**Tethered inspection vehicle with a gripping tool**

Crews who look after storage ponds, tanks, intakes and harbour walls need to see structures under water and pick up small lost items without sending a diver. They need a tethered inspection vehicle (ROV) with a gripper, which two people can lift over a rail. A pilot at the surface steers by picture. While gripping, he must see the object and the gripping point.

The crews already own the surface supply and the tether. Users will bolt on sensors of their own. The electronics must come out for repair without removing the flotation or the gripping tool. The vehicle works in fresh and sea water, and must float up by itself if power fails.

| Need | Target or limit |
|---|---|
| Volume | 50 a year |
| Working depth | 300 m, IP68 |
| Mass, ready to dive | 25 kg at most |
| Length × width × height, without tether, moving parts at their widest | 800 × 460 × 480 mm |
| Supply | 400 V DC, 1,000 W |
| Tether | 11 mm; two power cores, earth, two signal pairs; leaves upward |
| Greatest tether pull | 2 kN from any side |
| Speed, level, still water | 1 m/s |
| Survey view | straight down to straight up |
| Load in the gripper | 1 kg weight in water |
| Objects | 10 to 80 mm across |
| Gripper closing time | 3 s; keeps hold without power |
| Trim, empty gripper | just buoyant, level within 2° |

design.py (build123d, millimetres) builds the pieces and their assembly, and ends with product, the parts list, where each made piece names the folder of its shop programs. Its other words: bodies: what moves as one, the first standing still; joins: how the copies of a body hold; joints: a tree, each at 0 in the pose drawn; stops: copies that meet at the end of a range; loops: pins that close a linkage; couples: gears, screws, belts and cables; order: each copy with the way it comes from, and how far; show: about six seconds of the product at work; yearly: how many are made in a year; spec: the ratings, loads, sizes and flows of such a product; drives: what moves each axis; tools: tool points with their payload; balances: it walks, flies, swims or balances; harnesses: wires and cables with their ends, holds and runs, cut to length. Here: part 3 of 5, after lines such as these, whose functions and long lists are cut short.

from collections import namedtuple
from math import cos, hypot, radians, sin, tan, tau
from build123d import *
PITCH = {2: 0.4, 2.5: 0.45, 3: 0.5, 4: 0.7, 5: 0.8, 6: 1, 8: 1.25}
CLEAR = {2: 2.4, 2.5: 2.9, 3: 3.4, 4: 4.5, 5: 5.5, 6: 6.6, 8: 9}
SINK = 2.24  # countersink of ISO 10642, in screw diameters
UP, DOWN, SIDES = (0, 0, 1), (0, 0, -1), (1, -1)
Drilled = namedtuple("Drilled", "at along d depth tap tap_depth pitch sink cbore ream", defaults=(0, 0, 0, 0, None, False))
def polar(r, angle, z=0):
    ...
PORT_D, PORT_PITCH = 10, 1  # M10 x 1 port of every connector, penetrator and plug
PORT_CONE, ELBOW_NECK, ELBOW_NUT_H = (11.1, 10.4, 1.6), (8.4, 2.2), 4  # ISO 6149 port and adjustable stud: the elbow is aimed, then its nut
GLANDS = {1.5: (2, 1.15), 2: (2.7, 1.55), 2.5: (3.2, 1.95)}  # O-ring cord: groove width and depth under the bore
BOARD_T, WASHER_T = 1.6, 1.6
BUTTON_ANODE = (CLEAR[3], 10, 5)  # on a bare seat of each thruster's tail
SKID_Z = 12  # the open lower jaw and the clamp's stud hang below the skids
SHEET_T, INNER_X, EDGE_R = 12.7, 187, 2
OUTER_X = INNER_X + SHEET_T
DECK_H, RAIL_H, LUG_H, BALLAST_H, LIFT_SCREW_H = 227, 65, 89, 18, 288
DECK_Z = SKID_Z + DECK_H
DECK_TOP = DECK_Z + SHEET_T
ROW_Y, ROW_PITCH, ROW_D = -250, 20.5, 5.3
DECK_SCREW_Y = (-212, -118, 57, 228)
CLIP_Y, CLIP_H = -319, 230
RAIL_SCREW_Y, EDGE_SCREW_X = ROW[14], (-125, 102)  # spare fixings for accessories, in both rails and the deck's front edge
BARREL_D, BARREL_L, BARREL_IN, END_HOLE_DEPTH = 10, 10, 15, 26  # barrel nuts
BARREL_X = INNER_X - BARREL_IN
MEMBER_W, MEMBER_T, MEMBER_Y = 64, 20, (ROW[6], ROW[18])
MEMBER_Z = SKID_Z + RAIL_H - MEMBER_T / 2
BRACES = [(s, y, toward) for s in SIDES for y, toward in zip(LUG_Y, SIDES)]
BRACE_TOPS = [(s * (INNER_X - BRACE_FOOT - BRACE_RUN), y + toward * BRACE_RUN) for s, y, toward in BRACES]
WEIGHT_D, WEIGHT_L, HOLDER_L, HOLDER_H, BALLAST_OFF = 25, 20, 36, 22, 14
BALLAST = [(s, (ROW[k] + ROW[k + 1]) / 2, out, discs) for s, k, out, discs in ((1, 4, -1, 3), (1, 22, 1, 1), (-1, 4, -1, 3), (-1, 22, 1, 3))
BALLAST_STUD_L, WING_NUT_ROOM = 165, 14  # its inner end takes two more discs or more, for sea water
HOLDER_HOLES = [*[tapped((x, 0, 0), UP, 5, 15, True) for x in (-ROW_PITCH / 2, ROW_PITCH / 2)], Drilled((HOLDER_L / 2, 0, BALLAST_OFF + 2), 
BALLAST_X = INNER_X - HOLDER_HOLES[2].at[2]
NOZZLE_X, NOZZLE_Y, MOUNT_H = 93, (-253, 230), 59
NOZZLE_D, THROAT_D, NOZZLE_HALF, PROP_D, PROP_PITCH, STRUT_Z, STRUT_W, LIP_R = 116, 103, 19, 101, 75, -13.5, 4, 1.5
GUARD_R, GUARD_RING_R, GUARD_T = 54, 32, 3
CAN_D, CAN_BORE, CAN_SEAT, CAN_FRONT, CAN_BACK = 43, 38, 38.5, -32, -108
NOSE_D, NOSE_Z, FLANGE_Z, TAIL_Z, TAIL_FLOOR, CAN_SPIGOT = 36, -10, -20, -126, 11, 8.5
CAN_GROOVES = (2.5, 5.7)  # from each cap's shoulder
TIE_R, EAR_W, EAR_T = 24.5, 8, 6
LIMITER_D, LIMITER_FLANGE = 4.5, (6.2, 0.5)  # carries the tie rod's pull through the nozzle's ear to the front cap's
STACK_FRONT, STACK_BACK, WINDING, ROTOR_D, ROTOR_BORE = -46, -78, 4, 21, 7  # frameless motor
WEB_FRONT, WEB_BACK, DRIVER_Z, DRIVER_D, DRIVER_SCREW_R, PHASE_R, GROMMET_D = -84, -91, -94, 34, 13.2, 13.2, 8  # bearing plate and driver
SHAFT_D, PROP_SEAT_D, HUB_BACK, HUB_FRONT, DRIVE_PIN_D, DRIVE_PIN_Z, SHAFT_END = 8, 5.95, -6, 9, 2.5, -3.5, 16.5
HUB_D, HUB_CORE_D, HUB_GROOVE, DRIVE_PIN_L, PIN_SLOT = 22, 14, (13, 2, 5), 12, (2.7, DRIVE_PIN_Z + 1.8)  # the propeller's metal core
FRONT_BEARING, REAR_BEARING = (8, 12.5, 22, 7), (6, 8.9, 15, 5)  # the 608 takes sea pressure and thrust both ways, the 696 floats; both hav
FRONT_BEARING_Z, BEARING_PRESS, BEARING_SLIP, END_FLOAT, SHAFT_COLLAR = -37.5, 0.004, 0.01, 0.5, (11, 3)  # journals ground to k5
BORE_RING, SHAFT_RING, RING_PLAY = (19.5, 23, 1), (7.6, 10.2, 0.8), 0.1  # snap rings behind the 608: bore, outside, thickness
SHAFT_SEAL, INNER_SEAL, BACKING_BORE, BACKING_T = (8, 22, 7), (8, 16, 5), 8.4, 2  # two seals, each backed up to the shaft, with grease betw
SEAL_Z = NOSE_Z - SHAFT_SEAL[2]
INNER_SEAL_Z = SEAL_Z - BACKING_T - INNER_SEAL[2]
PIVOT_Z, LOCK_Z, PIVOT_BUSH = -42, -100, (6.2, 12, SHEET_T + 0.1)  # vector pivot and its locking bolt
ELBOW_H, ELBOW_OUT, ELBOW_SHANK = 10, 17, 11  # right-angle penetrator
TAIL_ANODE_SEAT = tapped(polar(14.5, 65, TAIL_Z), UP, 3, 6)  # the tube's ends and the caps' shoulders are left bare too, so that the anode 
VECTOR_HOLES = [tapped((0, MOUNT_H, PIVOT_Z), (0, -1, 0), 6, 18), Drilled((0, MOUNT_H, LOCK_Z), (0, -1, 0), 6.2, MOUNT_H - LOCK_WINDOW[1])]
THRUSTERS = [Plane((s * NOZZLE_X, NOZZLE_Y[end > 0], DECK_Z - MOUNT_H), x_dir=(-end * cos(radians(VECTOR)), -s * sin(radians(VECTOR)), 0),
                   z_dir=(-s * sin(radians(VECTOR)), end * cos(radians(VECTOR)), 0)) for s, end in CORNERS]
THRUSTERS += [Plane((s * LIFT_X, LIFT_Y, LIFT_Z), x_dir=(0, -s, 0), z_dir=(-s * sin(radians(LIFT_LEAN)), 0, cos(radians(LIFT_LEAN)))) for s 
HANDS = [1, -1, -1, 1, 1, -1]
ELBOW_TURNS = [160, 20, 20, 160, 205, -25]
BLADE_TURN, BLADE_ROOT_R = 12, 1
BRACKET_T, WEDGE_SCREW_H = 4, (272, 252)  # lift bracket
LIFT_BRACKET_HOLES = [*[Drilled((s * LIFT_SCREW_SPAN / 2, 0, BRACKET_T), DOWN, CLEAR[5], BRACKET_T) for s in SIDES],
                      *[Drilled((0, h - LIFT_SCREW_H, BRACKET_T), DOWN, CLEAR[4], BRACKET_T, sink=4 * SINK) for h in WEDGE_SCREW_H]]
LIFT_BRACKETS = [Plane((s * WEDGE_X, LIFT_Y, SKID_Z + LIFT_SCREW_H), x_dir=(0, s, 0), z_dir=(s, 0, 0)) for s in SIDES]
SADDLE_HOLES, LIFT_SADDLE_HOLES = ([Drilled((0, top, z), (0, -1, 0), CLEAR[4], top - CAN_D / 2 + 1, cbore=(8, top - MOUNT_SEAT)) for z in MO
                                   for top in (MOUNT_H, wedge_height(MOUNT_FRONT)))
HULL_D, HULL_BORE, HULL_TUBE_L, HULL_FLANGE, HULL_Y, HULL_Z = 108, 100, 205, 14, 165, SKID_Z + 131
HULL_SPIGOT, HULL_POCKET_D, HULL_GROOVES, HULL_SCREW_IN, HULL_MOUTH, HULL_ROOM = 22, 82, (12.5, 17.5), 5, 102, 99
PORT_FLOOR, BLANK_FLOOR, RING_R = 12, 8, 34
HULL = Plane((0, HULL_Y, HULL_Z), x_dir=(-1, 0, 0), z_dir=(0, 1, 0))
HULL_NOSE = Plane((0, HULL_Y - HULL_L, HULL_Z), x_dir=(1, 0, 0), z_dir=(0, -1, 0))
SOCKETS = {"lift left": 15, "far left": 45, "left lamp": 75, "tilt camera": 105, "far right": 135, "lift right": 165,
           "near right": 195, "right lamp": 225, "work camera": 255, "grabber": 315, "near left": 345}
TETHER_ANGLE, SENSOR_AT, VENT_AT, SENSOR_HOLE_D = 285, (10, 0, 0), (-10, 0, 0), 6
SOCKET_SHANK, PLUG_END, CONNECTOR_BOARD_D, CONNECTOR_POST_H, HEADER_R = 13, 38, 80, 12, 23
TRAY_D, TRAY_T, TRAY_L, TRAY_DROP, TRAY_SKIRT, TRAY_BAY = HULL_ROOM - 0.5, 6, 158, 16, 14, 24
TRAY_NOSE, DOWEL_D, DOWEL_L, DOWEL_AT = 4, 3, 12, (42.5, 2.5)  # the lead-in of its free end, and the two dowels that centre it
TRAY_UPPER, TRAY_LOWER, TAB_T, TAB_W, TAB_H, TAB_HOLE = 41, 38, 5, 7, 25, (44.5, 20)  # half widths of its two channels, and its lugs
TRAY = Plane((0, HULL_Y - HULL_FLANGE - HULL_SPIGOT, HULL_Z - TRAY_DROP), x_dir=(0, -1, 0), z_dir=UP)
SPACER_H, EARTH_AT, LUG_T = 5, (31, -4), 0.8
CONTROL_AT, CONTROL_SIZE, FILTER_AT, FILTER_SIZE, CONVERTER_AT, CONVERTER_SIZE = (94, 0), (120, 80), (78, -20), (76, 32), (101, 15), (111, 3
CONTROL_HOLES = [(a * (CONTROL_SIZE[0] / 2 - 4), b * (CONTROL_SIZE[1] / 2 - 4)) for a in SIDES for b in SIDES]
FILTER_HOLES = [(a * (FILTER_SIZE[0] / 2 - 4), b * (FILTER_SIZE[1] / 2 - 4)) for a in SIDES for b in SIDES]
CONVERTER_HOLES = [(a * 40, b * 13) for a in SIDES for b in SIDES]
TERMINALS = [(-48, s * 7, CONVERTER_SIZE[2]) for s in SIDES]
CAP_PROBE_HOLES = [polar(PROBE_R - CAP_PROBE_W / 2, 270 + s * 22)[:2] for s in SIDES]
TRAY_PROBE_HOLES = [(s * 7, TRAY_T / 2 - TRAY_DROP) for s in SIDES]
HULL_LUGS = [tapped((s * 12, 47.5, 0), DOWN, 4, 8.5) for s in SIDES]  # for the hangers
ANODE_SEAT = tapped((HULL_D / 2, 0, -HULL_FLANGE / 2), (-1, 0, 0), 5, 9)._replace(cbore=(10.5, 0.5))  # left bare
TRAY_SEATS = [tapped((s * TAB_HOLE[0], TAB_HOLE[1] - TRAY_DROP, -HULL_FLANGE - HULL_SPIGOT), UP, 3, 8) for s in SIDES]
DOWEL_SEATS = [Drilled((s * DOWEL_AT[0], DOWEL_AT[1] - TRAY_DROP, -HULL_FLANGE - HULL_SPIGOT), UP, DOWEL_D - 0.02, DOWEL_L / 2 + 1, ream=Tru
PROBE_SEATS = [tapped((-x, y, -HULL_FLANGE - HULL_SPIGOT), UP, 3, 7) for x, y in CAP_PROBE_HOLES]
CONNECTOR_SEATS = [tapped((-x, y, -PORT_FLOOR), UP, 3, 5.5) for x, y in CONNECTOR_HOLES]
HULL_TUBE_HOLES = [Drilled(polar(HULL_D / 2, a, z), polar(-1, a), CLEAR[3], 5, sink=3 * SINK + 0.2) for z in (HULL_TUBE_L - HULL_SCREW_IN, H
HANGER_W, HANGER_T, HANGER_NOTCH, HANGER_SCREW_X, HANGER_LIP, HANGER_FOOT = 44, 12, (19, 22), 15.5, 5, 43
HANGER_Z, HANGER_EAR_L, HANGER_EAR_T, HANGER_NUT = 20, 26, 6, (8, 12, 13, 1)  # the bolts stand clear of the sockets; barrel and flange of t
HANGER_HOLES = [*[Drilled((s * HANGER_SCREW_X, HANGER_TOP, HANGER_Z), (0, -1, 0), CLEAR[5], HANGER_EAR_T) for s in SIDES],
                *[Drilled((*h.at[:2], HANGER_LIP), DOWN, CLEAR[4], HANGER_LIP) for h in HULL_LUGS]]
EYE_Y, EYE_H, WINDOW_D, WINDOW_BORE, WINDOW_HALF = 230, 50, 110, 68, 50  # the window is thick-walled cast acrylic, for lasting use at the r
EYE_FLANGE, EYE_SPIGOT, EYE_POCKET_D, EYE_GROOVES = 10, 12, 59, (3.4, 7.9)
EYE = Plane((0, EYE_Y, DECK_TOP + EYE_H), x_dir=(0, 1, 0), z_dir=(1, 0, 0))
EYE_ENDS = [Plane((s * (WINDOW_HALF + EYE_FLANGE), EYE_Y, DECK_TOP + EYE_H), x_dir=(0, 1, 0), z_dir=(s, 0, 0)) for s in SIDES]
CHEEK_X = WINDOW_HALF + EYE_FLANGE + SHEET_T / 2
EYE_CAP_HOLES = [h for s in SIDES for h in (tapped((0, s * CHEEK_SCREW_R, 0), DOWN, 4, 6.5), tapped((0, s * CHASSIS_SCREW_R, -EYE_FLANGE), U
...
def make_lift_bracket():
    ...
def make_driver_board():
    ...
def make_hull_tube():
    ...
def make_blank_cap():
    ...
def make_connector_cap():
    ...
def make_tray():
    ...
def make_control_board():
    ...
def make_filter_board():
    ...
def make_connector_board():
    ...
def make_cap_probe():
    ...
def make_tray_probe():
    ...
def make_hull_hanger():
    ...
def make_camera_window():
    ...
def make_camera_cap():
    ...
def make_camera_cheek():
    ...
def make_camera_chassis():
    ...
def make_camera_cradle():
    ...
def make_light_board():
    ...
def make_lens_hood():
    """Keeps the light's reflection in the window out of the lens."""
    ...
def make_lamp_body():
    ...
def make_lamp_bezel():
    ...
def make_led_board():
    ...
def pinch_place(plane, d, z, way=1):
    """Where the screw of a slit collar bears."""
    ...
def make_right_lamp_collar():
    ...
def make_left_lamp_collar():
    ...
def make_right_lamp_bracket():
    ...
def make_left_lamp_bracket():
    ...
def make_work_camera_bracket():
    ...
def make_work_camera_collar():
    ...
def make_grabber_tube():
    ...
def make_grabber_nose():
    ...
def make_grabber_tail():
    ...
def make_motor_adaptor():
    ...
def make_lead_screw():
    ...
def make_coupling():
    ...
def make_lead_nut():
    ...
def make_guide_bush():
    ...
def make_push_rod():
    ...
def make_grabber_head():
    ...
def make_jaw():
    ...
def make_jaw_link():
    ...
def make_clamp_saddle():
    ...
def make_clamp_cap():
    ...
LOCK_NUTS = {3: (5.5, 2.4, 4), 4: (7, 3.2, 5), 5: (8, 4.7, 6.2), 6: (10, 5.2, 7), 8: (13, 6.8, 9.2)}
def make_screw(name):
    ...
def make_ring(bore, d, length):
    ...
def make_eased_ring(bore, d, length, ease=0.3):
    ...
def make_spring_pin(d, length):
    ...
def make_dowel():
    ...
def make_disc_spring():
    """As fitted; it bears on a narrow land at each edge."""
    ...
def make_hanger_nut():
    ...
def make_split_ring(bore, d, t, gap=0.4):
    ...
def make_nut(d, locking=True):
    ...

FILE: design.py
def make_wing_nut():
    with BuildPart() as nut:
        Cone(5, 4, 6.5, align=FOOT)
        for s in SIDES:
            extrude(outline([(s * 3, 1, 0), (s * 12.5, 7, 3), (s * 12.5, 13, 3), (s * 6, 13, 2), (s * 3, 6, 0)], Plane.XZ), 1, both=True)
        Hole(2.5)
    return nut.part


def make_thumb_nut(d):
    with BuildPart() as nut:
        revolve(half_section([(d, 0), (2 * d, 0), (2 * d, 1.3 * d), (4 * d, 1.3 * d, 0.6), (4 * d, 2.3 * d, 0.6), (d, 2.3 * d)]), Axis.Z)
    return nut.part


def make_carriage_bolt():
    with BuildPart() as bolt:
        revolve(half_section([(0, -35), (6, -35, 0.7), (6, 0), (16, 0), (16, 0.6), (12, 2.1), (6, 3.2), (0, 3.5)]), Axis.Z)
        block(-3, 3, -3, 3, -4, 0)
    return bolt.part


def make_shoulder_screw():
    (head, top), (d, length), (neck, neck_l), (size, thread_l) = PIVOT_HEAD, PIVOT_SHOULDER, PIVOT_NECK, PIVOT_THREAD
    with BuildPart() as screw:
        revolve(half_section([(0, -length - thread_l), (size, -length - thread_l, 0.3), (size, -length - neck_l), (neck, -length - neck_l), (neck, -length),
                              (d, -length, 0.1), (d, 0), (head, 0), (head, top, 0.3), (0, top)]), Axis.Z)
        with BuildSketch(Plane.XY.offset(top)):
            RegularPolygon(d / 4, 6, major_radius=False)
        extrude(amount=-top / 2, mode=Mode.SUBTRACT)
    return screw.part


def make_limiter():
    d, t = LIMITER_FLANGE
    with BuildPart() as limiter:
        revolve(half_section([(3.2, FLANGE_Z), (LIMITER_D, FLANGE_Z), (LIMITER_D, STRUT_Z), (d, STRUT_Z), (d, STRUT_Z + t), (3.2, STRUT_Z + t)]), Axis.Z)
    return limiter.part


def make_hull_anode():
    with BuildPart() as anode:
        revolve(half_section([(0, -7), (5, -7, 0.6), (5, 0), (10, 0), (10, 1), (0, 1)]), Axis.Z)
        port_hexagon(1, 17)
    return anode.part


def make_ring_anode():
    with BuildPart() as anode:
        add(make_eased_ring(*RING_ANODE))
        drill([Drilled((*h.at[:2], 0), UP, CLEAR[2.5], RING_ANODE[2]) for h in RING_ANODE_HOLES])
    return anode.part


def make_barrel_nut():
    with BuildPart() as nut:
        Cylinder(BARREL_D / 2, BARREL_L)
        rod(5, (-BARREL_D, 0, 0), (BARREL_D, 0, 0), Mode.SUBTRACT)
        block(-6, 6, -0.6, 0.6, BARREL_L / 2 - 1.5, BARREL_L, mode=Mode.SUBTRACT)
    return nut.part


def make_eye_nut():
    with BuildPart() as nut:
        with Locations((0, 0, EYE_RING_H)):
            Torus(*EYE_RING, rotation=(90, 0, 0))
        Cone(12.5, 11, 14, align=FOOT)
        rod(8, (0, 0, 0), (0, 0, 13), Mode.SUBTRACT)
    return nut.part


def make_tether_grip():
    """A wrapped sleeve on the tether with a braided leg and eye; the origin is the middle of the eye nut's ring."""
    y, z, along = TETHER_Y, GRIP_Z - RING_Z, GRIP_LEG.normalized()
    eye = along * (EYE_RING[0] - EYE_RING[1] + 8.2)
    with BuildPart() as grip:
        with Locations(Plane(eye, x_dir=-along, z_dir=along.cross(Vector(UP)).cross(along))):
            Torus(11, 2.5)
        with Locations(knot := eye + along * 14):
            Sphere(5)
        rod(8, knot, GRIP_LEG)
        rod(21, (GRIP_X[0], y, z - 1), (GRIP_X[1], y, z - 1))
        rod(TETHER_D, (GRIP_X[0] - 20, y, z), (GRIP_X[1], y, z), Mode.SUBTRACT)
    return grip.part


def make_tether_sleeve():
    with BuildPart() as sleeve:
        with BuildSketch(Plane.YZ):
            Circle(SLEEVE_D / 2)
            Circle(SLEEVE_BORE / 2, mode=Mode.SUBTRACT)
        sweep(path=SLEEVE_PATH)
    return sleeve.part


def make_o_ring(bore, cord):
    with BuildPart() as ring:
        Torus((bore + cord) / 2, cord / 2)
    return ring.part


def make_fitted_o_ring(bore, cord):
    """Stretched by 1 to 2 % onto the root of its groove, before that bore squeezes it."""
    return make_o_ring(bore - 2 * GLANDS[cord][1], cord)


def make_lip_seal(bore, d, width, flare):
    """A U-section seal, open toward +z; its free lips stand out by flare."""
    lip = (d - bore) / 3.5
    with BuildPart() as seal:
        revolve(half_section([(bore, 0, 0.3), (d, 0, 0.4), (d, width / 2), (d + 2 * flare, width - 1), (d + 2 * flare, width), (d - lip, width), (d - lip, width / 2),
                              (bore + lip, width / 2), (bore + lip, width), (bore - 2 * flare, width), (bore - 2 * flare, width - 1), (bore, width / 2)]), Axis.Z)
    return seal.part


def make_stator():
    d, bore = CAN_BORE - 0.05, ROTOR_D + 1
    with BuildPart() as stator:
        revolve(half_section([(bore, STACK_BACK), (bore + 1.5, STACK_BACK), (bore + 1.5, STACK_BACK - WINDING, 1), (33.5, STACK_BACK - WINDING, 1), (33.5, STACK_BACK), (d, STACK_BACK),
                              (d, STACK_FRONT), (33.5, STACK_FRONT), (33.5, STACK_FRONT + WINDING, 1), (bore + 1.5, STACK_FRONT + WINDING, 1), (bore + 1.5, STACK_FRONT), (bore, STACK_FRONT)]), Axis.Z)
    return stator.part


def port_hexagon(z0, z1):
    extrude(outline([(*polar(8.08, a)[:2], 0.8) for a in range(0, 360, 60)], Plane.XY.offset(z0)), z1 - z0, dir=UP)


def port_fitting(shank, height):
    """Thread and hexagon of a fitting for an M10 x 1 port."""
    rod(PORT_D, (0, 0, -shank), (0, 0, 0))
    port_hexagon(0, height)


def make_elbow_nut():
    with BuildPart() as nut:
        port_hexagon(0, ELBOW_NUT_H)
        drill([Drilled((0, 0, ELBOW_NUT_H), DOWN, ELBOW_NECK[0], ELBOW_NUT_H, cbore=(PORT_D, ELBOW_NUT_H - 1))])  # its captive washer backs the O-ring
    return nut.part


def make_elbow():
    (neck, low), head = ELBOW_NECK, ELBOW_NUT_H + 1
    with BuildPart() as elbow:
        revolve(half_section([(0, -ELBOW_SHANK), (PORT_D, -ELBOW_SHANK), (PORT_D, -low), (neck, -low), (neck, 1.2), (PORT_D, 1.2), (PORT_D, head),
                              (12.5, head), (12.5, ELBOW_H + 7, 1.5), (0, ELBOW_H + 7)]), Axis.Z)
        rod(9, (0, 0, ELBOW_H), (ELBOW_OUT, 0, ELBOW_H))
    return elbow.part


def make_locking_sleeve():
    with BuildPart() as sleeve:
        revolve(half_section([(9, 8.5), (12, 8.5), (16, 15), (16, SLEEVE_END, 1), (9, SLEEVE_END, 1)]), Axis.Z)
    return sleeve.part


def make_penetrator():
    with BuildPart() as gland:
        port_fitting(ARM_TAIL, 5)
        revolve(half_section([(0, 5), (13, 5), (19, 10), (19, 32, 1), (11, 36), (9, 50), (0, 50)]), Axis.Z)
    return gland.part


def make_socket():
    with BuildPart() as socket:
        port_fitting(SOCKET_SHANK, 5)
        rod(12, (0, 0, 5), (0, 0, 15))
    return socket.part


def make_plug(boot):
    with BuildPart() as plug:
        revolve(half_section([(12, 7), (15, 7, 0.4), (15, 23, 0.6), (12.8, 23), (boot, PLUG_END), (0, PLUG_END), (0, 15), (12, 15)]), Axis.Z)
        with BuildSketch(Plane.XY.offset(16)):  # hexagon for the slotted torque key, which comes along the cable
            Circle(8)
            RegularPolygon(6.5, 6, major_radius=False, mode=Mode.SUBTRACT)
        extrude(amount=7, mode=Mode.SUBTRACT)
    return plug.part

def make_port_plug(shank, height):
    with BuildPart() as plug:
        port_fitting(shank, height)
        rod(4, (0, 0, height - 2), (0, 0, height), Mode.SUBTRACT)
    return plug.part


def make_converter():
    length, width, height = CONVERTER_SIZE
    with BuildPart() as converter:
        block(-length / 2, length / 2, -width / 2, width / 2, 0, height, 2)
        drill([*[Drilled((x, y, 0), UP, 3, 7) for x, y in CONVERTER_HOLES], *[Drilled(p, DOWN, 4, 7) for p in TERMINALS]])
    return converter.part


def make_gear_motor():
    with BuildPart() as motor:
        revolve(half_section([(4.2, 2), (10, 2, 0.3), (10, 0), (MOTOR_D, 0, 0.4), (MOTOR_D, -27, 0.3), (21, -27), (21, -27.5), (MOTOR_D, -27.5, 0.3), (MOTOR_D, -MOTOR_L, 0.6), (0, -MOTOR_L), (0, -4), (4.2, -4)]), Axis.Z)
        drill([Drilled((*h.at[:2], 0), DOWN, 2, 4) for h in ADAPTOR_HOLES[:2]])
    return motor.part


def make_gear_motor_shaft():
    with BuildPart() as shaft:
        revolve(half_section([(0, -4), (MOTOR_SHAFT_D, -4), (MOTOR_SHAFT_D, 12, 0.4), (0, 12)]), Axis.Z)
        block(-2, 2, MOTOR_FLAT, 3, 2.5, 12, mode=Mode.SUBTRACT)
    return shaft.part


def make_servo():
    (length, width), ears = SERVO_CASE, 32.3
    with BuildPart() as servo:
        block(SERVO_MID - length / 2, SERVO_MID + length / 2, -width / 2, width / 2, -15.9, 6.8, 0.8)
        block(SERVO_MID - ears / 2, SERVO_MID + ears / 2, -width / 2, width / 2, 0, SERVO_EAR_T, 0.8)
        rod(11.6, (0, 0, 6.8), (0, 0, SPLINE_TOP - 3))
        drill([*[Drilled((x, 0, 0), UP, 2.3, SERVO_EAR_T) for x in SERVO_HOLES_X], Drilled((0, 0, SPLINE_TOP - 3), DOWN, SPLINE_D + 0.1, 4)])
    return servo.part


def make_camera_module():
    with BuildPart() as module:
        block(-MODULE_W / 2, MODULE_W / 2, -MODULE_W / 2, MODULE_W / 2, CRADLE_BACK, 5, 1.5, Plane.YZ)
        rod(12, (5, 0, 0), (14, 0, 0))
        rod(14, (14, 0, 0), (20, 0, 0))
        drill([Drilled((20, 0, 0), (-1, 0, 0), 10, 1), *[Drilled((CRADLE_BACK, s * MODULE_SCREW_Y, 0), (1, 0, 0), 2, 4) for s in SIDES]])
    return module.part


def make_work_camera():
    with BuildPart() as camera:
        revolve(half_section([(0, -1.5), (SPY_D - 3, -1.5), (SPY_D - 3, 0), (SPY_D, 0, 0.5), (SPY_D, -9, 0.3), (SPY_D - 1, -9), (SPY_D - 1, -9.5), (SPY_D, -9.5, 0.3),
                              (SPY_D, -SPY_L, 2), (0, -SPY_L)]), Axis.Z)
    return camera.part


def make_work_camera_elbow():
    with BuildPart() as elbow:
        revolve(half_section([(0, 0), (9, 0), (9, -11, 1.5), (0, -11)]), Axis.Z)
        rod(6, (0, 0, -6), (0, -8, -6))
    return elbow.part


# ================================================================ where the copies stand
SCREWS = {"Frame screw": "ISO7380 M5x35", "Brace screw": "ISO7380 M5x20", "Holder screw": "ISO7380 M5x25", "Bracket screw": "ISO7380 M5x25", "Deck screw": "ISO7380 M5x25",
          "Ballast stud": f"ROD M5x{BALLAST_STUD_L}", "Float bolt": "ISO4762 M6x110", "Post bolt": "ISO7380 M8x40", "Flange screw": "ISO4762 M6x20", "Eye screw": "ISO4762 M8x20",
          "Tie rod": "ISO4762 M3x100", "Guard screw": "TAPPING 2.2x9.5", "Driver screw": "ISO7380 M2.5x6", "Mount screw": "ISO4762 M4x12", "Vector screw": "ISO7380 M6x30",
          "Wedge screw": "ISO10642 M4x16", "Hull screw": "ISO10642 M3x8", "Hanger screw": "ISO4762 M4x12", "Tray screw": "ISO4762 M3x12", "Board screw": "ISO7380 M3x10",
          "Converter screw": "ISO7380 M3x12", "Cheek screw": "ISO7380 M4x18", "Chassis screw": "ISO7380 M3x8", "Servo screw": "TAPPING 2.2x9.5", "Cradle screw": "ISO4762 M2x6",
          "Clip screw": "ISO7380 M4x30", "Pinch screw": "TAPPING 2.9x13", "Camera bracket screw": "ISO7380 M5x30", "Grabber screw": "ISO10642 M2.5x6", "Motor screw": "ISO4762 M2x12",
          "Grub screw": "ISO4026 M2.5x3", "Head screw": "ISO4762 M3x16", "Saddle bolt": "ISO7380 M6x35", "Clamp screw": "ISO7380 M5x30",
          "Clamp stud": "ROD M5x50", "Earth stud": "ISO7380 M4x20", "Post screw": "ISO7380 M3x18", "Terminal screw": "ISO7380 M4x6", "Light screw": "TAPPING 2.2x9.5",
          "Dip screw": "ISO7380 M5x20", "Anode screw": "ISO4762 M2.5x10", "Rail screw": "ISO7380 M5x20", "Edge screw": "TAPPING 2.9x13",
          "Button anode screw": "ISO7380 M3x10", "Hanger bolt": "ISO4762 M5x16", "Probe screw": "ISO7380 M3x12", "Trunnion screw": "ISO7380 M4x8"}
FLIP = Rot(180, 0, 0)
CANS = [p.location for p in THRUSTERS]
BLADES = [c * Rot(0, 0, BLADE_TURN) for c in CANS]
DRIVERS = [c * Location((0, 0, DRIVER_Z), (0, 180, 0)) for c in CANS]
VECTOR_PIVOTS = [c * seat(VECTOR_HOLES[0]) for c in CANS[:4]]
VECTOR_SEATS = [c * p for c in CANS[:4] for p in (seat(VECTOR_HOLES[0], PIVOT_BUSH[2]), seat(VECTOR_HOLES[1], -VECTOR_HOLES[1].depth) * FLIP)]
ELBOWS = [*[c * Location((0, 0, TAIL_Z), (0, 0, a)) * FLIP for c, a in zip(CANS, ELBOW_TURNS)], *LAMP_ELBOWS, EYE_ENDS[0].location * Rot(0, 0, 195)]
BUTTONS = [*[c * seat(TAIL_ANODE_SEAT) for c in CANS], *[p.location * seat(EYE_ANODE_SEAT) for p in EYE_ENDS]]
DECK, MEMBERS = Pos(0, 0, DECK_Z), [Pos(0, y, MEMBER_Z) for y in MEMBER_Y]
FRAME_FIXINGS = [(s, y, z) for s in SIDES for y, z in (*[(y, DECK_Z + SHEET_T / 2) for y in DECK_SCREW_Y], *[(y + t * ROW_PITCH, SKID_Z + RAIL_H) for y in MEMBER_Y for t in SIDES])]
BRACE_FEET = [Location((s * INNER_X, y, SKID_Z + LUG_H), (0, 0, 90 - 90 * s)) for s, y, _ in BRACES]
HOLDERS = [Plane((s * INNER_X, y, SKID_Z + BALLAST_H), x_dir=(0, out, 0), z_dir=(-s, 0, 0)).location for s, y, out, _ in BALLAST]
STACKS = [Plane((s * BALLAST_X, y + out * HOLDER_L / 2, SKID_Z + BALLAST_H), x_dir=(1, 0, 1), z_dir=(0, out, 0)).location for s, y, out, _ in BALLAST]
HULL_CAPS, HULL_TUBE = [HULL.location, HULL_NOSE.location], HULL.location * Pos(0, 0, -HULL_FLANGE - HULL_TUBE_L)
PORTS = {name: HULL.location * Location(polar(RING_R, a), (0, 0, a)) for name, a in {**SOCKETS, "tether": TETHER_ANGLE}.items()}
CONNECTOR_BOARD = HULL.location * Location((0, 0, -PORT_FLOOR - CONNECTOR_POST_H), (0, 180, 0))
CAP_PROBE, TRAY_PROBE = (HULL.location * Location((0, 0, -HULL_FLANGE - HULL_SPIGOT - z), (0, 180, 0)) for z in (SPACER_H, TRAY_L))
CONTROL_BOARD = TRAY.location * Pos(*CONTROL_AT, TRAY_T + SPACER_H)
FILTER_BOARD, CONVERTER = TRAY.location * Pos(*FILTER_AT, -SPACER_H) * Rot(0, 180, 0), TRAY.location * Pos(*CONVERTER_AT, 0) * FLIP
BOARD_POSTS = [board * Pos(x, y) for board, holes in ((CONTROL_BOARD, CONTROL_HOLES), (FILTER_BOARD, FILTER_HOLES)) for x, y in holes]
EARTH = TRAY.location * Pos(*EARTH_AT)
EARTH_LUG = EARTH * FLIP * Pos(0, 0, LOCK_NUTS[4][1])
CHEEKS = [EYE.location * Pos(0, 0, s * CHEEK_X) for s in SIDES]
SIGHT = EYE.location * Plane.YZ.location
LAMP_PIVOTS = [p.location * Plane((s * LAMP_PAD_X, 0, LAMP_PIVOT_Z), z_dir=(s, 0, 0)).location for p, s in zip(LAMPS, SIDES)]
SPY_PIVOT = SPY.location * Plane((SPY_PAD_X, 0, SPY_COLLAR_Z), z_dir=(-1, 0, 0)).location
ARM, ARM_END = GRAB.location, GRAB.location * Pos(0, 0, -ARM_L - ARM_TAIL) * FLIP
PACKS = [ARM * Pos(0, 0, THRUST_Z) * FLIP, ARM * Pos(0, 0, ADAPTOR_Z)]  # z toward the screw's collar
LINKS = [j.location * Pos(0, -HEEL) for j in JAWS]
SLEEVE = Pos(GRIP_X[1], TETHER_Y, GRIP_Z)


def outside(s, y, z, lift=0):
    """A screw's place on the outer face of a side plate."""
    return Plane((s * (OUTER_X + lift), y, z), z_dir=(s, 0, 0)).location


if __name__ == "__main__":
    screw = {name: make_screw(size) for name, size in SCREWS.items()}
    side_plate, cross_member, barrel_nut, holder, weight, wing_nut = make_side_plate(), make_cross_member(), make_barrel_nut(), make_ballast_holder(), make_ballast_weight(), make_wing_nut()
    right_brace, left_brace, insert, wide_washer, post_washer = make_right_brace(), make_left_brace(), make_ring(5, 6, -8), make_ring(6.4, 18, WASHER_T), make_ring(8.4, 24, POST_WASHER_T)
    can, front_cap, tail_cap, bearing_plate, shaft, driver = make_thruster_tube(), make_front_cap(), make_tail_cap(), make_bearing_plate(), make_thruster_shaft(), make_driver_board()
    stator, rotor, shaft_seal, can_ring, elbow = make_stator(), make_ring(ROTOR_BORE, ROTOR_D, STACK_FRONT - STACK_BACK), make_lip_seal(*SHAFT_SEAL, 0.15), make_fitted_o_ring(CAN_SEAT, 1.5), make_elbow()
    front_inner, rear_inner = (make_eased_ring(bore, split, width, 0.1) for bore, split, _, width in (FRONT_BEARING, REAR_BEARING))
    front_outer, rear_outer = (make_eased_ring(split + 0.1, d, width) for _, split, d, width in (FRONT_BEARING, REAR_BEARING))
    nozzle, guard, right_propeller, left_propeller, drive_pin = make_nozzle(), make_guard(), make_right_propeller(), make_left_propeller(), make_spring_pin(DRIVE_PIN_D, DRIVE_PIN_L)
    vector_mount, lift_mount, lift_bracket, hanger, hull_ring = make_vector_mount(), make_lift_mount(), make_lift_bracket(), make_hull_hanger(), make_fitted_o_ring(HULL_BORE, 2.5)
    socket, plug, spacer, camera_cap, cheek, camera_ring = make_socket(), make_plug(9), make_ring(3.2, 6, SPACER_H), make_camera_cap(), make_camera_cheek(), make_fitted_o_ring(WINDOW_BORE, 2)
    lamp_body, bezel, led_board, glass, lamp_ring, sleeve = make_lamp_body(), make_lamp_bezel(), make_led_board(), Cylinder(GLASS_D / 2, GLASS_T, align=FOOT), make_o_ring(20, 1.5), make_locking_sleeve()
    jaw, link, link_pin, cup, arm_ring = make_jaw(), make_jaw_link(), make_spring_pin(LINK_PIN, JAW_T), make_lip_seal(ROD_D, CUP_D, CUP_W, 0.3), make_o_ring(25, 1.5)
    thrust_cage, thrust_washer, jaw_bolt = make_eased_ring(ROD_D + 0.2, THRUST_D, THRUST_W - 1.5, 0.2), make_eased_ring(ROD_D, THRUST_D - 0.2, 1.5, 0.2), make_shoulder_screw()
    nut, spring_washer, propeller_washer, float_spacer = {d: make_nut(d) for d in LOCK_NUTS}, make_split_ring(6.1, 11.8, WASHER_T), make_ring(5.3, 10, 1), make_float_spacer()
    grommet = make_ring(GROMMET_D - 1, GROMMET_D - 0.05, WEB_FRONT - WEB_BACK)
    inner_seal, backing_ring, bore_ring, shaft_ring, limiter = make_lip_seal(*INNER_SEAL, 0.15), make_backing_ring(), make_split_ring(*BORE_RING, 6), make_split_ring(*SHAFT_RING, 1.5), make_limiter()
    hub_core, pivot_bush, vector_bolt, vector_nut, elbow_nut, elbow_ring = make_hub_core(), make_pivot_bush(), make_carriage_bolt(), make_thumb_nut(6), make_elbow_nut(), make_o_ring(8, 1.5)
    board_post, dowel, hanger_nut, post_pad, disc_spring, disc_seat = make_ring(3.2, 6, CONNECTOR_POST_H), make_dowel(), make_hanger_nut(), make_ring(*POST_PAD), make_disc_spring(), make_ring(*DISC_SEAT)
    stud_anode, button_anode, trunnion_insert, trunnion_washer, small_spring_washer = make_hull_anode(), make_eased_ring(*BUTTON_ANODE), make_ring(4, 5, -6), make_ring(4.3, 12, 1), make_split_ring(4.1, 7.6, 0.9)
    assembly = Compound(children=[
        *[Plane((x, 0, SKID_Z), x_dir=(0, 1, 0), z_dir=(1, 0, 0)).location * side_plate for x in (INNER_X, -OUTER_X)],  # Side plate
        DECK * make_deck(),  # Deck-1
        *[m * cross_member for m in MEMBERS],  # Cross member
        *[Pos(s * BARREL_X, y, z) * barrel_nut for s, y, z in FRAME_FIXINGS],  # Barrel nut
        *[outside(*f) * screw["Frame screw"] for f in FRAME_FIXINGS],  # Frame screw
        *[outside(s, RAIL_SCREW_Y, SKID_Z + RAIL_H) * screw["Rail screw"] for s in SIDES],  # Rail screw
        *[outside(s, RAIL_SCREW_Y, SKID_Z + RAIL_H, -SHEET_T) * FLIP * nut[5] for s in SIDES],  # Rail nut
        *[DECK * seat(h) * screw["Edge screw"] for h in EDGE_HOLES],  # Edge screw
        *[BRACE_FEET[k] * right_brace for k in (0, 3)],  # Right brace
        *[BRACE_FEET[k] * left_brace for k in (1, 2)],  # Left brace
        *[outside(s, y, SKID_Z + LUG_H, -SHEET_T) * insert for s, y, _ in BRACES],  # Brace insert
        *[Pos(x, y, DECK_Z) * insert for x, y in BRACE_TOPS],  # Brace insert
        *[outside(s, y, SKID_Z + LUG_H) * screw["Brace screw"] for s, y, _ in BRACES],  # Brace screw
        *[Pos(x, y, DECK_TOP) * screw["Brace screw"] for x, y in BRACE_TOPS],  # Brace screw
        *[h * holder for h in HOLDERS],  # Ballast holder
        *[h * seat(hole, SHEET_T) * screw["Holder screw"] for h in HOLDERS for hole in HOLDER_HOLES[:2]],  # Holder screw
        *[p * Pos(0, 0, b[3] * WEIGHT_L + WING_NUT_ROOM) * screw["Ballast stud"] for p, b in zip(STACKS, BALLAST)],  # Ballast stud
        *[p * Pos(0, 0, k * WEIGHT_L) * weight for p, b in zip(STACKS, BALLAST) for k in range(b[3])],  # Ballast weight
        *[p * Pos(0, 0, b[3] * WEIGHT_L) * wing_nut for p, b in zip(STACKS, BALLAST)],  # Wing nut
        *[p * Pos(0, 0, -HOLDER_L) * FLIP * wing_nut for p in STACKS],  # Wing nut
        Pos(0, 0, DECK_TOP) * make_float(),  # Float-1
        *[Pos(x, y, DECK_TOP) * float_spacer for x, y in FLOAT_BOLTS],  # Float spacer
        *[Pos(x, y, FLOAT_SEAT) * wide_washer for x, y in FLOAT_BOLTS],  # Float washer
        *[Pos(x, y, FLOAT_SEAT + WASHER_T) * screw["Float bolt"] for x, y in FLOAT_BOLTS],  # Float bolt
        *[Pos(x, y, DECK_Z) * FLIP * nut[6] for x, y in FLOAT_BOLTS],  # Float nut
        *[Pos(x, y, DECK_TOP) * post_pad for x, y in POST_BOLTS],  # Foot washer
        Pos(0, 0, POST_FOOT_Z) * make_post_foot(),  # Post foot-1
        *[Pos(x, y, POST_Z) * screw["Post bolt"] for x, y in POST_BOLTS],  # Post bolt
        *[Pos(x, y, DECK_Z - POST_WASHER_T) * post_washer for x, y in POST_BOLTS],  # Post washer
        *[Pos(x, y, DECK_Z - POST_WASHER_T) * FLIP * nut[8] for x, y in POST_BOLTS],  # Post nut
        Pos(0, 0, POST_FOOT_Z) * seat(POST_ANODE_SEAT) * stud_anode,  # Post anode-1
        Pos(0, 0, POST_Z) * make_eye_post(),  # Eye post-1
        *[Pos(0, 0, POST_Z) * seat(h) * screw["Flange screw"] for h in FLANGE_HOLES],  # Flange screw
        Pos(0, 0, EYE_NUT_Z - POST_ROOF) * FLIP * screw["Eye screw"],  # Eye screw-1
        Plane((0, 0, EYE_NUT_Z), x_dir=(GRIP_LEG.X, GRIP_LEG.Y, 0), z_dir=UP).location * make_eye_nut(),  # Eye nut-1
        Pos(0, 0, RING_Z) * make_tether_grip(),  # Tether grip-1
        SLEEVE * make_tether_sleeve(),  # Tether sleeve-1

        *[c * can for c in CANS],  # Thruster tube
        *[c * front_cap for c in CANS],  # Front cap
        *[c * tail_cap for c in CANS],  # Tail cap
        *[p * button_anode for p in BUTTONS],  # Button anode
        *[p * Pos(0, 0, BUTTON_ANODE[2]) * screw["Button anode screw"] for p in BUTTONS],  # Button anode screw
        *[c * Pos(0, 0, z + way * g) * can_ring for c in CANS for z, way in ((CAN_FRONT, -1), (CAN_BACK, 1)) for g in CAN_GROOVES],  # Thruster O-ring
        *[c * bearing_plate for c in CANS],  # Bearing plate
        *[c * Pos(0, PHASE_R, WEB_BACK) * grommet for c in CANS],  # Phase grommet
        *[c * stator for c in CANS],  # Stator
        *[c * Pos(0, 0, STACK_BACK) * rotor for c in CANS],  # Rotor
        *[b * shaft for b in BLADES],  # Thruster shaft
        *[c * Pos(0, 0, FRONT_BEARING_Z) * front_inner for c in CANS],  # Front bearing inner
        *[c * Pos(0, 0, FRONT_BEARING_Z) * front_outer for c in CANS],  # Front bearing outer
        *[c * Pos(0, 0, WEB_FRONT - REAR_BEARING[3]) * rear_inner for c in CANS],  # Rear bearing inner
        *[c * Pos(0, 0, WEB_FRONT - REAR_BEARING[3]) * rear_outer for c in CANS],  # Rear bearing outer
        *[c * Pos(0, 0, FRONT_BEARING_Z - BORE_RING[2]) * bore_ring for c in CANS],  # Bore circlip
        *[c * Pos(0, 0, FRONT_BEARING_Z - SHAFT_RING[2]) * shaft_ring for c in CANS],  # Shaft circlip
        *[c * Pos(0, 0, INNER_SEAL_Z) * inner_seal for c in CANS],  # Inner seal
        *[c * Pos(0, 0, SEAL_Z - BACKING_T) * backing_ring for c in CANS],  # Backing ring
        *[c * Pos(0, 0, SEAL_Z) * shaft_seal for c in CANS],  # Shaft seal
        *[d * driver for d in DRIVERS],  # Driver board
        *[d * Pos(s * DRIVER_SCREW_R, 0, BOARD_T) * screw["Driver screw"] for d in DRIVERS for s in SIDES],  # Driver screw
        *[e * elbow for e in ELBOWS],  # Elbow penetrator
        *[e * elbow_nut for e in ELBOWS],  # Elbow lock nut

        *[e * Pos(0, 0, -PORT_CONE[2] / 2) * elbow_ring for e in ELBOWS],  # Elbow O-ring
        *[c * nozzle for c in CANS],  # Nozzle
        *[c * Pos(s * TIE_R, 0, 0) * limiter for c in CANS for s in SIDES],  # Limiter
        *[c * Pos(s * TIE_R, 0, STRUT_Z + LIMITER_FLANGE[1]) * screw["Tie rod"] for c in CANS for s in SIDES],  # Tie rod
        *[b * Location((-DRIVE_PIN_L / 2, 0, DRIVE_PIN_Z), (0, 90, 0)) * drive_pin for b in BLADES],  # Drive pin
        *[b * hub_core for b in BLADES],  # Hub core
        *[b * right_propeller for b, hand in zip(BLADES, HANDS) if hand > 0],  # Right propeller
        *[b * left_propeller for b, hand in zip(BLADES, HANDS) if hand < 0],  # Left propeller
        *[b * Pos(0, 0, HUB_FRONT) * propeller_washer for b in BLADES],  # Propeller washer
        *[b * Pos(0, 0, HUB_FRONT + 1) * nut[5] for b in BLADES],  # Propeller nut
        *[c * Pos(0, 0, NOZZLE_HALF) * guard for c in CANS],  # Guard
        *[c * Pos(polar(GUARD_R, a, NOZZLE_HALF + GUARD_T)) * screw["Guard screw"] for c in CANS for a in range(45, 360, 90)],  # Guard screw
        *[c * vector_mount for c in CANS[:4]],  # Vector mount
        *[c * lift_mount for c in CANS[4:]],  # Lift mount
        *[c * seat(h, -h.cbore[1]) * screw["Mount screw"] for c in CANS for h in SADDLE_HOLES],  # Mount screw
        *[p * pivot_bush for p in VECTOR_PIVOTS],  # Pivot bush
        *[p * wide_washer for p in VECTOR_SEATS],  # Vector washer
        *[p * Pos(0, 0, WASHER_T) * spring_washer for p in VECTOR_SEATS],  # Spring washer
        *[p * Pos(0, 0, 2 * WASHER_T) * screw["Vector screw"] for p in VECTOR_SEATS[::2]],  # Vector screw
        *[p * Pos(0, 0, 2 * WASHER_T) * vector_nut for p in VECTOR_SEATS[1::2]],  # Vector nut
        *[c * Plane((0, MOUNT_H + SHEET_T, LOCK_Z), x_dir=(1, 0, 0), z_dir=(0, 1, 0)).location * vector_bolt for c in CANS[:4]],  # Vector bolt
        *[p.location * lift_bracket for p in LIFT_BRACKETS],  # Lift bracket
        *[p.location * seat(h) * screw["Wedge screw"] for p in LIFT_BRACKETS for h in LIFT_BRACKET_HOLES[2:]],  # Wedge screw
        *[p.location * seat(h, SHEET_T) * screw["Bracket screw"] for p in LIFT_BRACKETS for h in LIFT_BRACKET_HOLES[:2]],  # Bracket screw
        *[p.location * seat(h, -BRACKET_T) * FLIP * nut[5] for p in LIFT_BRACKETS for h in LIFT_BRACKET_HOLES[:2]],  # Bracket nut

        HULL_TUBE * make_hull_tube(),  # Hull tube-1
        HULL_CAPS[0] * make_connector_cap(),  # Connector cap-1
        HULL_CAPS[1] * make_blank_cap(),  # Blank cap-1
        *[c * Pos(0, 0, -HULL_FLANGE - g) * hull_ring for c in HULL_CAPS for g in HULL_GROOVES],  # Hull O-ring
        *[HULL_TUBE * seat(h, -0.1) * screw["Hull screw"] for h in HULL_TUBE_HOLES],  # Hull screw
        *[c * hanger for c in HULL_CAPS],  # Hull hanger
        *[c * seat(h, HANGER_LIP) * screw["Hanger screw"] for c in HULL_CAPS for h in HULL_LUGS],  # Hanger screw
        HULL.location * seat(ANODE_SEAT, -ANODE_SEAT.cbore[1]) * stud_anode,  # Hull anode-1
        *[c * seat(h, SHEET_T) * hanger_nut for c in HULL_CAPS for h in HANGER_HOLES[:2]],  # Hanger nut
        *[c * seat(h, -HANGER_EAR_T) * FLIP * screw["Hanger bolt"] for c in HULL_CAPS for h in HANGER_HOLES[:2]],  # Hanger bolt
        *[PORTS[name] * socket for name in SOCKETS],  # Bulkhead socket
        *[PORTS[name] * plug for name in SOCKETS],  # Cable plug
        PORTS["tether"] * socket,  # Tether socket-1
        PORTS["tether"] * make_plug(12.8),  # Tether plug-1
        HULL.location * Pos(SENSOR_AT) * make_port_plug(SOCKET_SHANK, 9),  # Depth sensor-1
        *[p * make_port_plug(9, 6) for p in (HULL.location * Pos(VENT_AT), EYE_ENDS[1].location)],  # Vent plug
        CONNECTOR_BOARD * make_connector_board(),  # Connector board-1
        *[HULL.location * seat(h) * board_post for h in CONNECTOR_SEATS],  # Board post
        *[HULL.location * seat(h, CONNECTOR_POST_H + BOARD_T) * screw["Post screw"] for h in CONNECTOR_SEATS],  # Post screw
        TRAY.location * make_tray(),  # Tray-1
        *[HULL.location * seat(h, -DOWEL_L / 2) * dowel for h in DOWEL_SEATS],  # Tray dowel
        *[HULL.location * seat(h, TAB_T) * screw["Tray screw"] for h in TRAY_SEATS],  # Tray screw
        EARTH * Pos(0, 0, TRAY_T) * small_spring_washer,  # Earth washer-1
        EARTH * Pos(0, 0, TRAY_T + 0.9) * screw["Earth stud"],  # Earth stud-1
        EARTH * FLIP * make_nut(4, locking=False),  # Earth nut-1
        EARTH_LUG * Pos(0, 0, LUG_T) * nut[4],  # Earth lock nut-1
        CONVERTER * make_converter(),  # Converter-1
        *[CONVERTER * Pos(x, y, -TRAY_T) * FLIP * screw["Converter screw"] for x, y in CONVERTER_HOLES],  # Converter screw
        *[CONVERTER * Pos(x, y, z + LUG_T) * screw["Terminal screw"] for x, y, z in TERMINALS],  # Terminal screw
        CONTROL_BOARD * make_control_board(),  # Control board-1
        FILTER_BOARD * make_filter_board(),  # Filter board-1
        *[p * Pos(0, 0, -SPACER_H) * spacer for p in BOARD_POSTS],  # Board spacer
        *[p * Pos(0, 0, BOARD_T) * screw["Board screw"] for p in BOARD_POSTS],  # Board screw
        *[HULL.location * seat(h) * spacer for h in PROBE_SEATS],  # Board spacer
        CAP_PROBE * make_cap_probe(),  # Cap probe-1
        TRAY_PROBE * make_tray_probe(),  # Tray probe-1
        *[p * Pos(x, y, BOARD_T) * screw["Probe screw"] for p, holes in ((CAP_PROBE, CAP_PROBE_HOLES), (TRAY_PROBE, TRAY_PROBE_HOLES)) for x, y in holes],  # Probe screw

        EYE.location * make_camera_window(),  # Camera window-1
        *[p.location * camera_cap for p in EYE_ENDS],  # Camera cap
        *[p.location * Pos(0, 0, -EYE_FLANGE - g) * camera_ring for p in EYE_ENDS for g in EYE_GROOVES],  # Camera O-ring
        *[c * cheek for c in CHEEKS],  # Camera cheek
        *[p.location * seat(h, SHEET_T) * screw["Cheek screw"] for p in EYE_ENDS for h in EYE_CAP_HOLES[::2]],  # Cheek screw
        *[c * seat(h, SHEET_T) * screw["Deck screw"] for c in CHEEKS for h in CHEEK_HOLES[1::2]],  # Deck screw
        EYE.location * make_camera_chassis(),  # Camera chassis-1
        *[EYE_ENDS[0].location * seat(h, 3) * screw["Chassis screw"] for h in EYE_CAP_HOLES[1::2]],  # Chassis screw
        EYE.location * Pos(0, 0, SERVO_Z) * make_servo(),  # Tilt servo-1
        EYE.location * Pos(0, 0, SERVO_Z + SPLINE_TOP - 7) * make_ring(2, SPLINE_D, 7),  # Tilt servo output-1
        *[EYE.location * Pos(x, 0, SERVO_Z) * FLIP * screw["Servo screw"] for x in SERVO_HOLES_X],  # Servo screw
        EYE.location * make_camera_cradle(),  # Camera cradle-1
        EYE.location * make_camera_module(),  # Camera module-1
        SIGHT * Pos(0, 0, LIGHT_X) * make_light_board(),  # Light board-1
        *[SIGHT * Pos(*p, LIGHT_X + BOARD_T) * screw["Light screw"] for p in LIGHT_HOLES],  # Light screw
        SIGHT * make_lens_hood(),  # Lens hood-1
        EYE.location * Pos(0, 0, CRADLE_ARMS[0] + 4) * screw["Cradle screw"],  # Cradle screw
        *[EYE.location * Location((CRADLE_BACK - 3, s * MODULE_SCREW_Y, 0), (0, -90, 0)) * screw["Cradle screw"] for s in SIDES],  # Cradle screw

        *[p.location * lamp_body for p in LAMPS],  # Lamp body
        *[p.location * bezel for p in LAMPS],  # Lamp bezel
        *[p.location * Pos(0, 0, LED_Z) * led_board for p in LAMPS],  # LED board
        *[p.location * Pos(0, 0, GLASS_Z) * glass for p in LAMPS],  # Lamp glass
        *[p.location * Pos(0, 0, GLASS_Z - GLANDS[1.5][1] / 2) * lamp_ring for p in LAMPS],  # Lamp O-ring
        *[e * Location((0, 0, ELBOW_H), (0, 90, 0)) * sleeve for e in LAMP_ELBOWS],  # Locking sleeve
        LAMPS[0].location * make_right_lamp_collar(),  # Right lamp collar-1
        LAMPS[1].location * make_left_lamp_collar(),  # Left lamp collar-1
        *[p * Pos(0, 0, TRUNNION_L) * trunnion_insert for p in LAMP_PIVOTS],  # Trunnion insert
        *[p * Pos(0, 0, LAMP_ARM_T) * trunnion_washer for p in LAMP_PIVOTS],  # Trunnion washer
        *[p * Pos(0, 0, LAMP_ARM_T + 1) * small_spring_washer for p in LAMP_PIVOTS],  # Trunnion spring washer
        *[p * Pos(0, 0, LAMP_ARM_T + 1.9) * screw["Trunnion screw"] for p in LAMP_PIVOTS],  # Trunnion screw
        Pos(LAMPS[0].origin) * make_right_lamp_bracket(),  # Right lamp bracket-1
        Pos(LAMPS[1].origin) * make_left_lamp_bracket(),  # Left lamp bracket-1
        *[outside(s, CLIP_Y, SKID_Z + CLIP_H, CLIP_OUT) * screw["Clip screw"] for s in SIDES],  # Clip screw
        *[outside(s, CLIP_Y, SKID_Z + CLIP_H, -SHEET_T - CLIP_IN) * FLIP * nut[4] for s in SIDES],  # Clip nut
        *[pinch_place(p, LAMP_D, LAMP_COLLAR_Z, s) * screw["Pinch screw"] for p, s in zip(LAMPS, SIDES)],  # Pinch screw
        pinch_place(SPY, SPY_D, SPY_COLLAR_Z, -1) * screw["Pinch screw"],  # Pinch screw
        SPY.location * make_work_camera(),  # Work camera-1
        SPY.location * Pos(0, 0, -1.5) * Cylinder(SPY_D / 2 - 1.5, 1, align=FOOT),  # Work camera port-1
        SPY.location * Pos(0, 0, -SPY_L) * make_work_camera_elbow(),  # Work camera elbow-1
        Pos(0, DECK_FRONT, DECK_Z) * make_work_camera_bracket(),  # Work camera bracket-1
        SPY.location * make_work_camera_collar(),  # Work camera collar-1
        SPY_PIVOT * insert,  # Collar insert-1
        SPY_PIVOT * Pos(0, 0, SPY_ARM_T) * make_ring(5.3, 15, 1.2),  # Dip washer-1
        SPY_PIVOT * Pos(0, 0, SPY_ARM_T + 1.2) * make_split_ring(5.1, 9.2, 1.2),  # Dip spring washer-1
        SPY_PIVOT * Pos(0, 0, SPY_ARM_T + 2.4) * screw["Dip screw"],  # Dip screw-1
        *[DECK * seat(h, SPY_FOOT_T) * screw["Camera bracket screw"] for h in DECK_HOLES[-2:]],  # Camera bracket screw

        ARM * make_grabber_tube(),  # Grabber tube-1
        ARM * make_grabber_nose(),  # Grabber nose-1
        ARM * Pos(0, 0, -ARM_L) * make_grabber_tail(),  # Grabber tail-1
        ARM_END * make_penetrator(),  # Grabber penetrator-1
        ARM_END * make_ring_anode(),  # Grabber anode-1
        *[ARM * Pos(0, 0, -ARM_L) * seat(h, RING_ANODE[2]) * screw["Anode screw"] for h in RING_ANODE_HOLES],  # Anode screw
        *[ARM * Pos(0, 0, z + way * g) * arm_ring for z, way in ((0, -1), (-ARM_L, 1)) for g in ARM_GROOVES],  # Grabber O-ring
        *[ARM * seat(h, (2.5 * SINK - h.sink) / 2) * screw["Grabber screw"] for h in ARM_HOLES + NOSE_HOLES[-2:]],  # Grabber screw
        ARM * make_motor_adaptor(),  # Motor adaptor-1
        ARM * Pos(0, 0, MOTOR_Z) * make_gear_motor(),  # Gear motor-1
        ARM * Pos(0, 0, MOTOR_Z) * make_gear_motor_shaft(),  # Gear motor shaft-1
        *[ARM * seat(h, -h.cbore[1]) * screw["Motor screw"] for h in ADAPTOR_HOLES[:2]],  # Motor screw
        ARM * make_lead_screw(),  # Lead screw-1
        ARM * make_coupling(),  # Coupling-1
        ARM * seat(COUPLING_HOLES[0]) * screw["Grub screw"],  # Grub screw-1
        *[p * disc_seat for p in PACKS],  # Pack washer
        *[p * Pos(0, 0, WASHER_T + (k + k % 2) * DISC_H) * Rot(180 * (k % 2), 0, 0) * disc_spring for p in PACKS for k in range(DISCS)],  # Disc spring
        *[p * Pos(0, 0, PACK_L) * thrust_cage for p in PACKS],  # Thrust bearing cage
        *[p * Pos(0, 0, PACK_L + THRUST_W - 1.5) * thrust_washer for p in PACKS],  # Thrust bearing washer
        ARM * make_lead_nut(),  # Lead nut-1
        ARM * Location((-12, 0, KEY_Z), (0, 90, 0)) * make_spring_pin(KEY_D, 24),  # Cross pin-1
        ARM * make_push_rod(),  # Push rod-1
        ARM * Pos(0, 0, BUSH_Z - CUP_GROOVE) * cup,  # Rod seal-1
        ARM * make_guide_bush(),  # Guide bush-1
        ARM * make_grabber_head(),  # Grabber head-1
        *[ARM * Pos(polar(HEAD_SCREW_R, a, HEAD_BASE)) * screw["Head screw"] for a in VALLEYS],  # Head screw
        *[j.location * jaw for j in JAWS],  # Jaw
        *[j.location * Pos(0, 0, -LUG_W / 2) * FLIP * jaw_bolt for j in JAWS],  # Jaw bolt
        *[j.location * Pos(0, 0, LUG_W / 2) * nut[3] for j in JAWS],  # Jaw nut
        *[p * link for p in LINKS],  # Jaw link
        *[p * Pos(x, 0, -JAW_T / 2) * link_pin for x in (0, -LINK_L) for p in LINKS],  # Link pin
        CLAMP.location * make_clamp_saddle(),  # Clamp saddle-1
        CLAMP.location * make_clamp_cap(),  # Clamp cap-1
        CLAMP.location * Pos(0, 0, CLAMP_SEAT) * FLIP * screw["Saddle bolt"],  # Saddle bolt-1
        CLAMP.location * Pos(0, 0, NECK_TOP + MEMBER_T) * wide_washer,  # Saddle washer-1
        CLAMP.location * Pos(0, 0, NECK_TOP + MEMBER_T + WASHER_T) * nut[6],  # Saddle nut-1
        CLAMP.location * seat(CLAMP_CAP_HOLES[0]) * screw["Clamp screw"],  # Clamp screw-1

        CLAMP.location * seat(CLAMP_CAP_HOLES[1], 16) * screw["Clamp stud"],  # Clamp stud-1
        CLAMP.location * seat(CLAMP_CAP_HOLES[1]) * make_thumb_nut(5),  # Thumb nut-1
    ])


# ================================================================ product
def at(place, x=0, y=0, z=0):
    return [round(v, 3) for v in (getattr(place, "location", place) * Pos(x, y, z)).position]


def way(place, x=0, y=0, z=1):
    return [round(a - b, 5) for a, b in zip((getattr(place, "location", place) * Pos(x, y, z)).position, getattr(place, "location", place).position)]


def some(name, *numbers):
    return [f"{name}-{n}" for n in numbers]


def batch(name, count, k=0):
    """Copies of the k-th set of that many."""
    return some(name, *range(k * count + 1, (k + 1) * count + 1))


def thread(male, d, pitch, start, end):
    return {"male": male, "d": d, "pitch": pitch, "from": list(start) if isinstance(start, tuple) else [0, 0, start], "to": list(end) if isinstance(end, tuple) else [0, 0, end]}


def put(copies, side=None, travel=30):
    return {"put": [copies] if isinstance(copies, str) else copies, **({"from": list(side), "travel": travel} if side else {})}


def lead(copies, *moves):
    return {"put": [copies] if isinstance(copies, str) else copies, "path": [list(move) for move in moves]}


def stretch(rings):
    return {"put": rings, "in_place": "opened"}


def group(name, *steps):
    return {"group": name, "steps": list(steps)}


ALLOY, STAINLESS, ACETAL = "aluminium 6061-T6", "stainless steel 316", "acetal (POM)"
BLACK, DARK, ORANGE, STEEL = "#17161c plastic", "#1b1b20 anodised", "#f2560f anodised", "stainless steel"
MADE = {("HDPE", BLACK): ["Side plate", "Deck", "Cross member", "Camera cheek"],
        ("foam", "#1d1b26 plastic"): ["Float"],  # skinned rigid urethane foam of 350 kg/m3
        ("PA12", BLACK): ["Right brace", "Left brace", "Guard", "Camera chassis", "Camera cradle", "Right lamp bracket", "Left lamp bracket", "Work camera bracket",
                          "Right lamp collar", "Left lamp collar", "Work camera collar", "Lens hood"],
        ("PC-ABS", BLACK): ["Nozzle"], ("PA6-GF30", "#77704f plastic"): ["Right propeller", "Left propeller"],
        (ACETAL, BLACK): ["Ballast holder", "Vector mount", "Lift mount", "Clamp saddle", "Clamp cap", "Guide bush"],
        (ALLOY, ORANGE): ["Thruster tube", "Hull tube", "Blank cap", "Hull hanger", "Lamp body", "Lamp bezel", "Grabber tube", "Grabber nose"],
        (ALLOY, DARK): ["Front cap", "Tail cap", "Connector cap", "Camera cap", "Grabber tail", "Lift bracket", "Float spacer", "Eye post", "Post foot", "Backing ring", "Pivot bush"],
        (ALLOY, "aluminium"): ["Bearing plate", "Motor adaptor", "Tray"],
        (STAINLESS, STEEL): ["Ballast weight", "Thruster shaft", "Hub core", "Lead screw", "Push rod", "Grabber head", "Jaw", "Jaw link"],
        ("phosphor bronze", "bronze"): ["Lead nut", "Coupling"], ("acrylic", "clear"): ["Camera window"],
        ("FR4", "green plastic"): ["Driver board", "Connector board", "Control board", "Filter board", "Cap probe", "Tray probe"], ("FR4", "white plastic"): ["LED board", "Light board"]}
pieces = {name: {"folder": name.lower().replace(" ", "_"), "material": material, "finish": finish} for (material, finish), names in MADE.items() for name in names}
pieces["Lamp body"]["threads"] = [thread(True, BEZEL_THREAD, 1, GLASS_Z - GLANDS[1.5][1], 1.8 - BEZEL_L), thread(False, PORT_D, PORT_PITCH, -LAMP_L, LAMP_FLOOR - LAMP_L)]
pieces["Lamp bezel"]["threads"] = [thread(False, BEZEL_THREAD, 1, -BEZEL_L, GLASS_Z)]
pieces["Lead screw"]["threads"] = [thread(True, ROD_D, LEAD, SCREW_TIP, THREAD_END)]
pieces["Coupling"]["threads"] = [thread(False, 2.5, PITCH[2.5], (0, COUPLING_D / 2, GRUB_Z), (0, 1.4, GRUB_Z))]
pieces["Lead nut"]["threads"] = [thread(False, ROD_D, LEAD, NUT_BACK, ROD_END)]
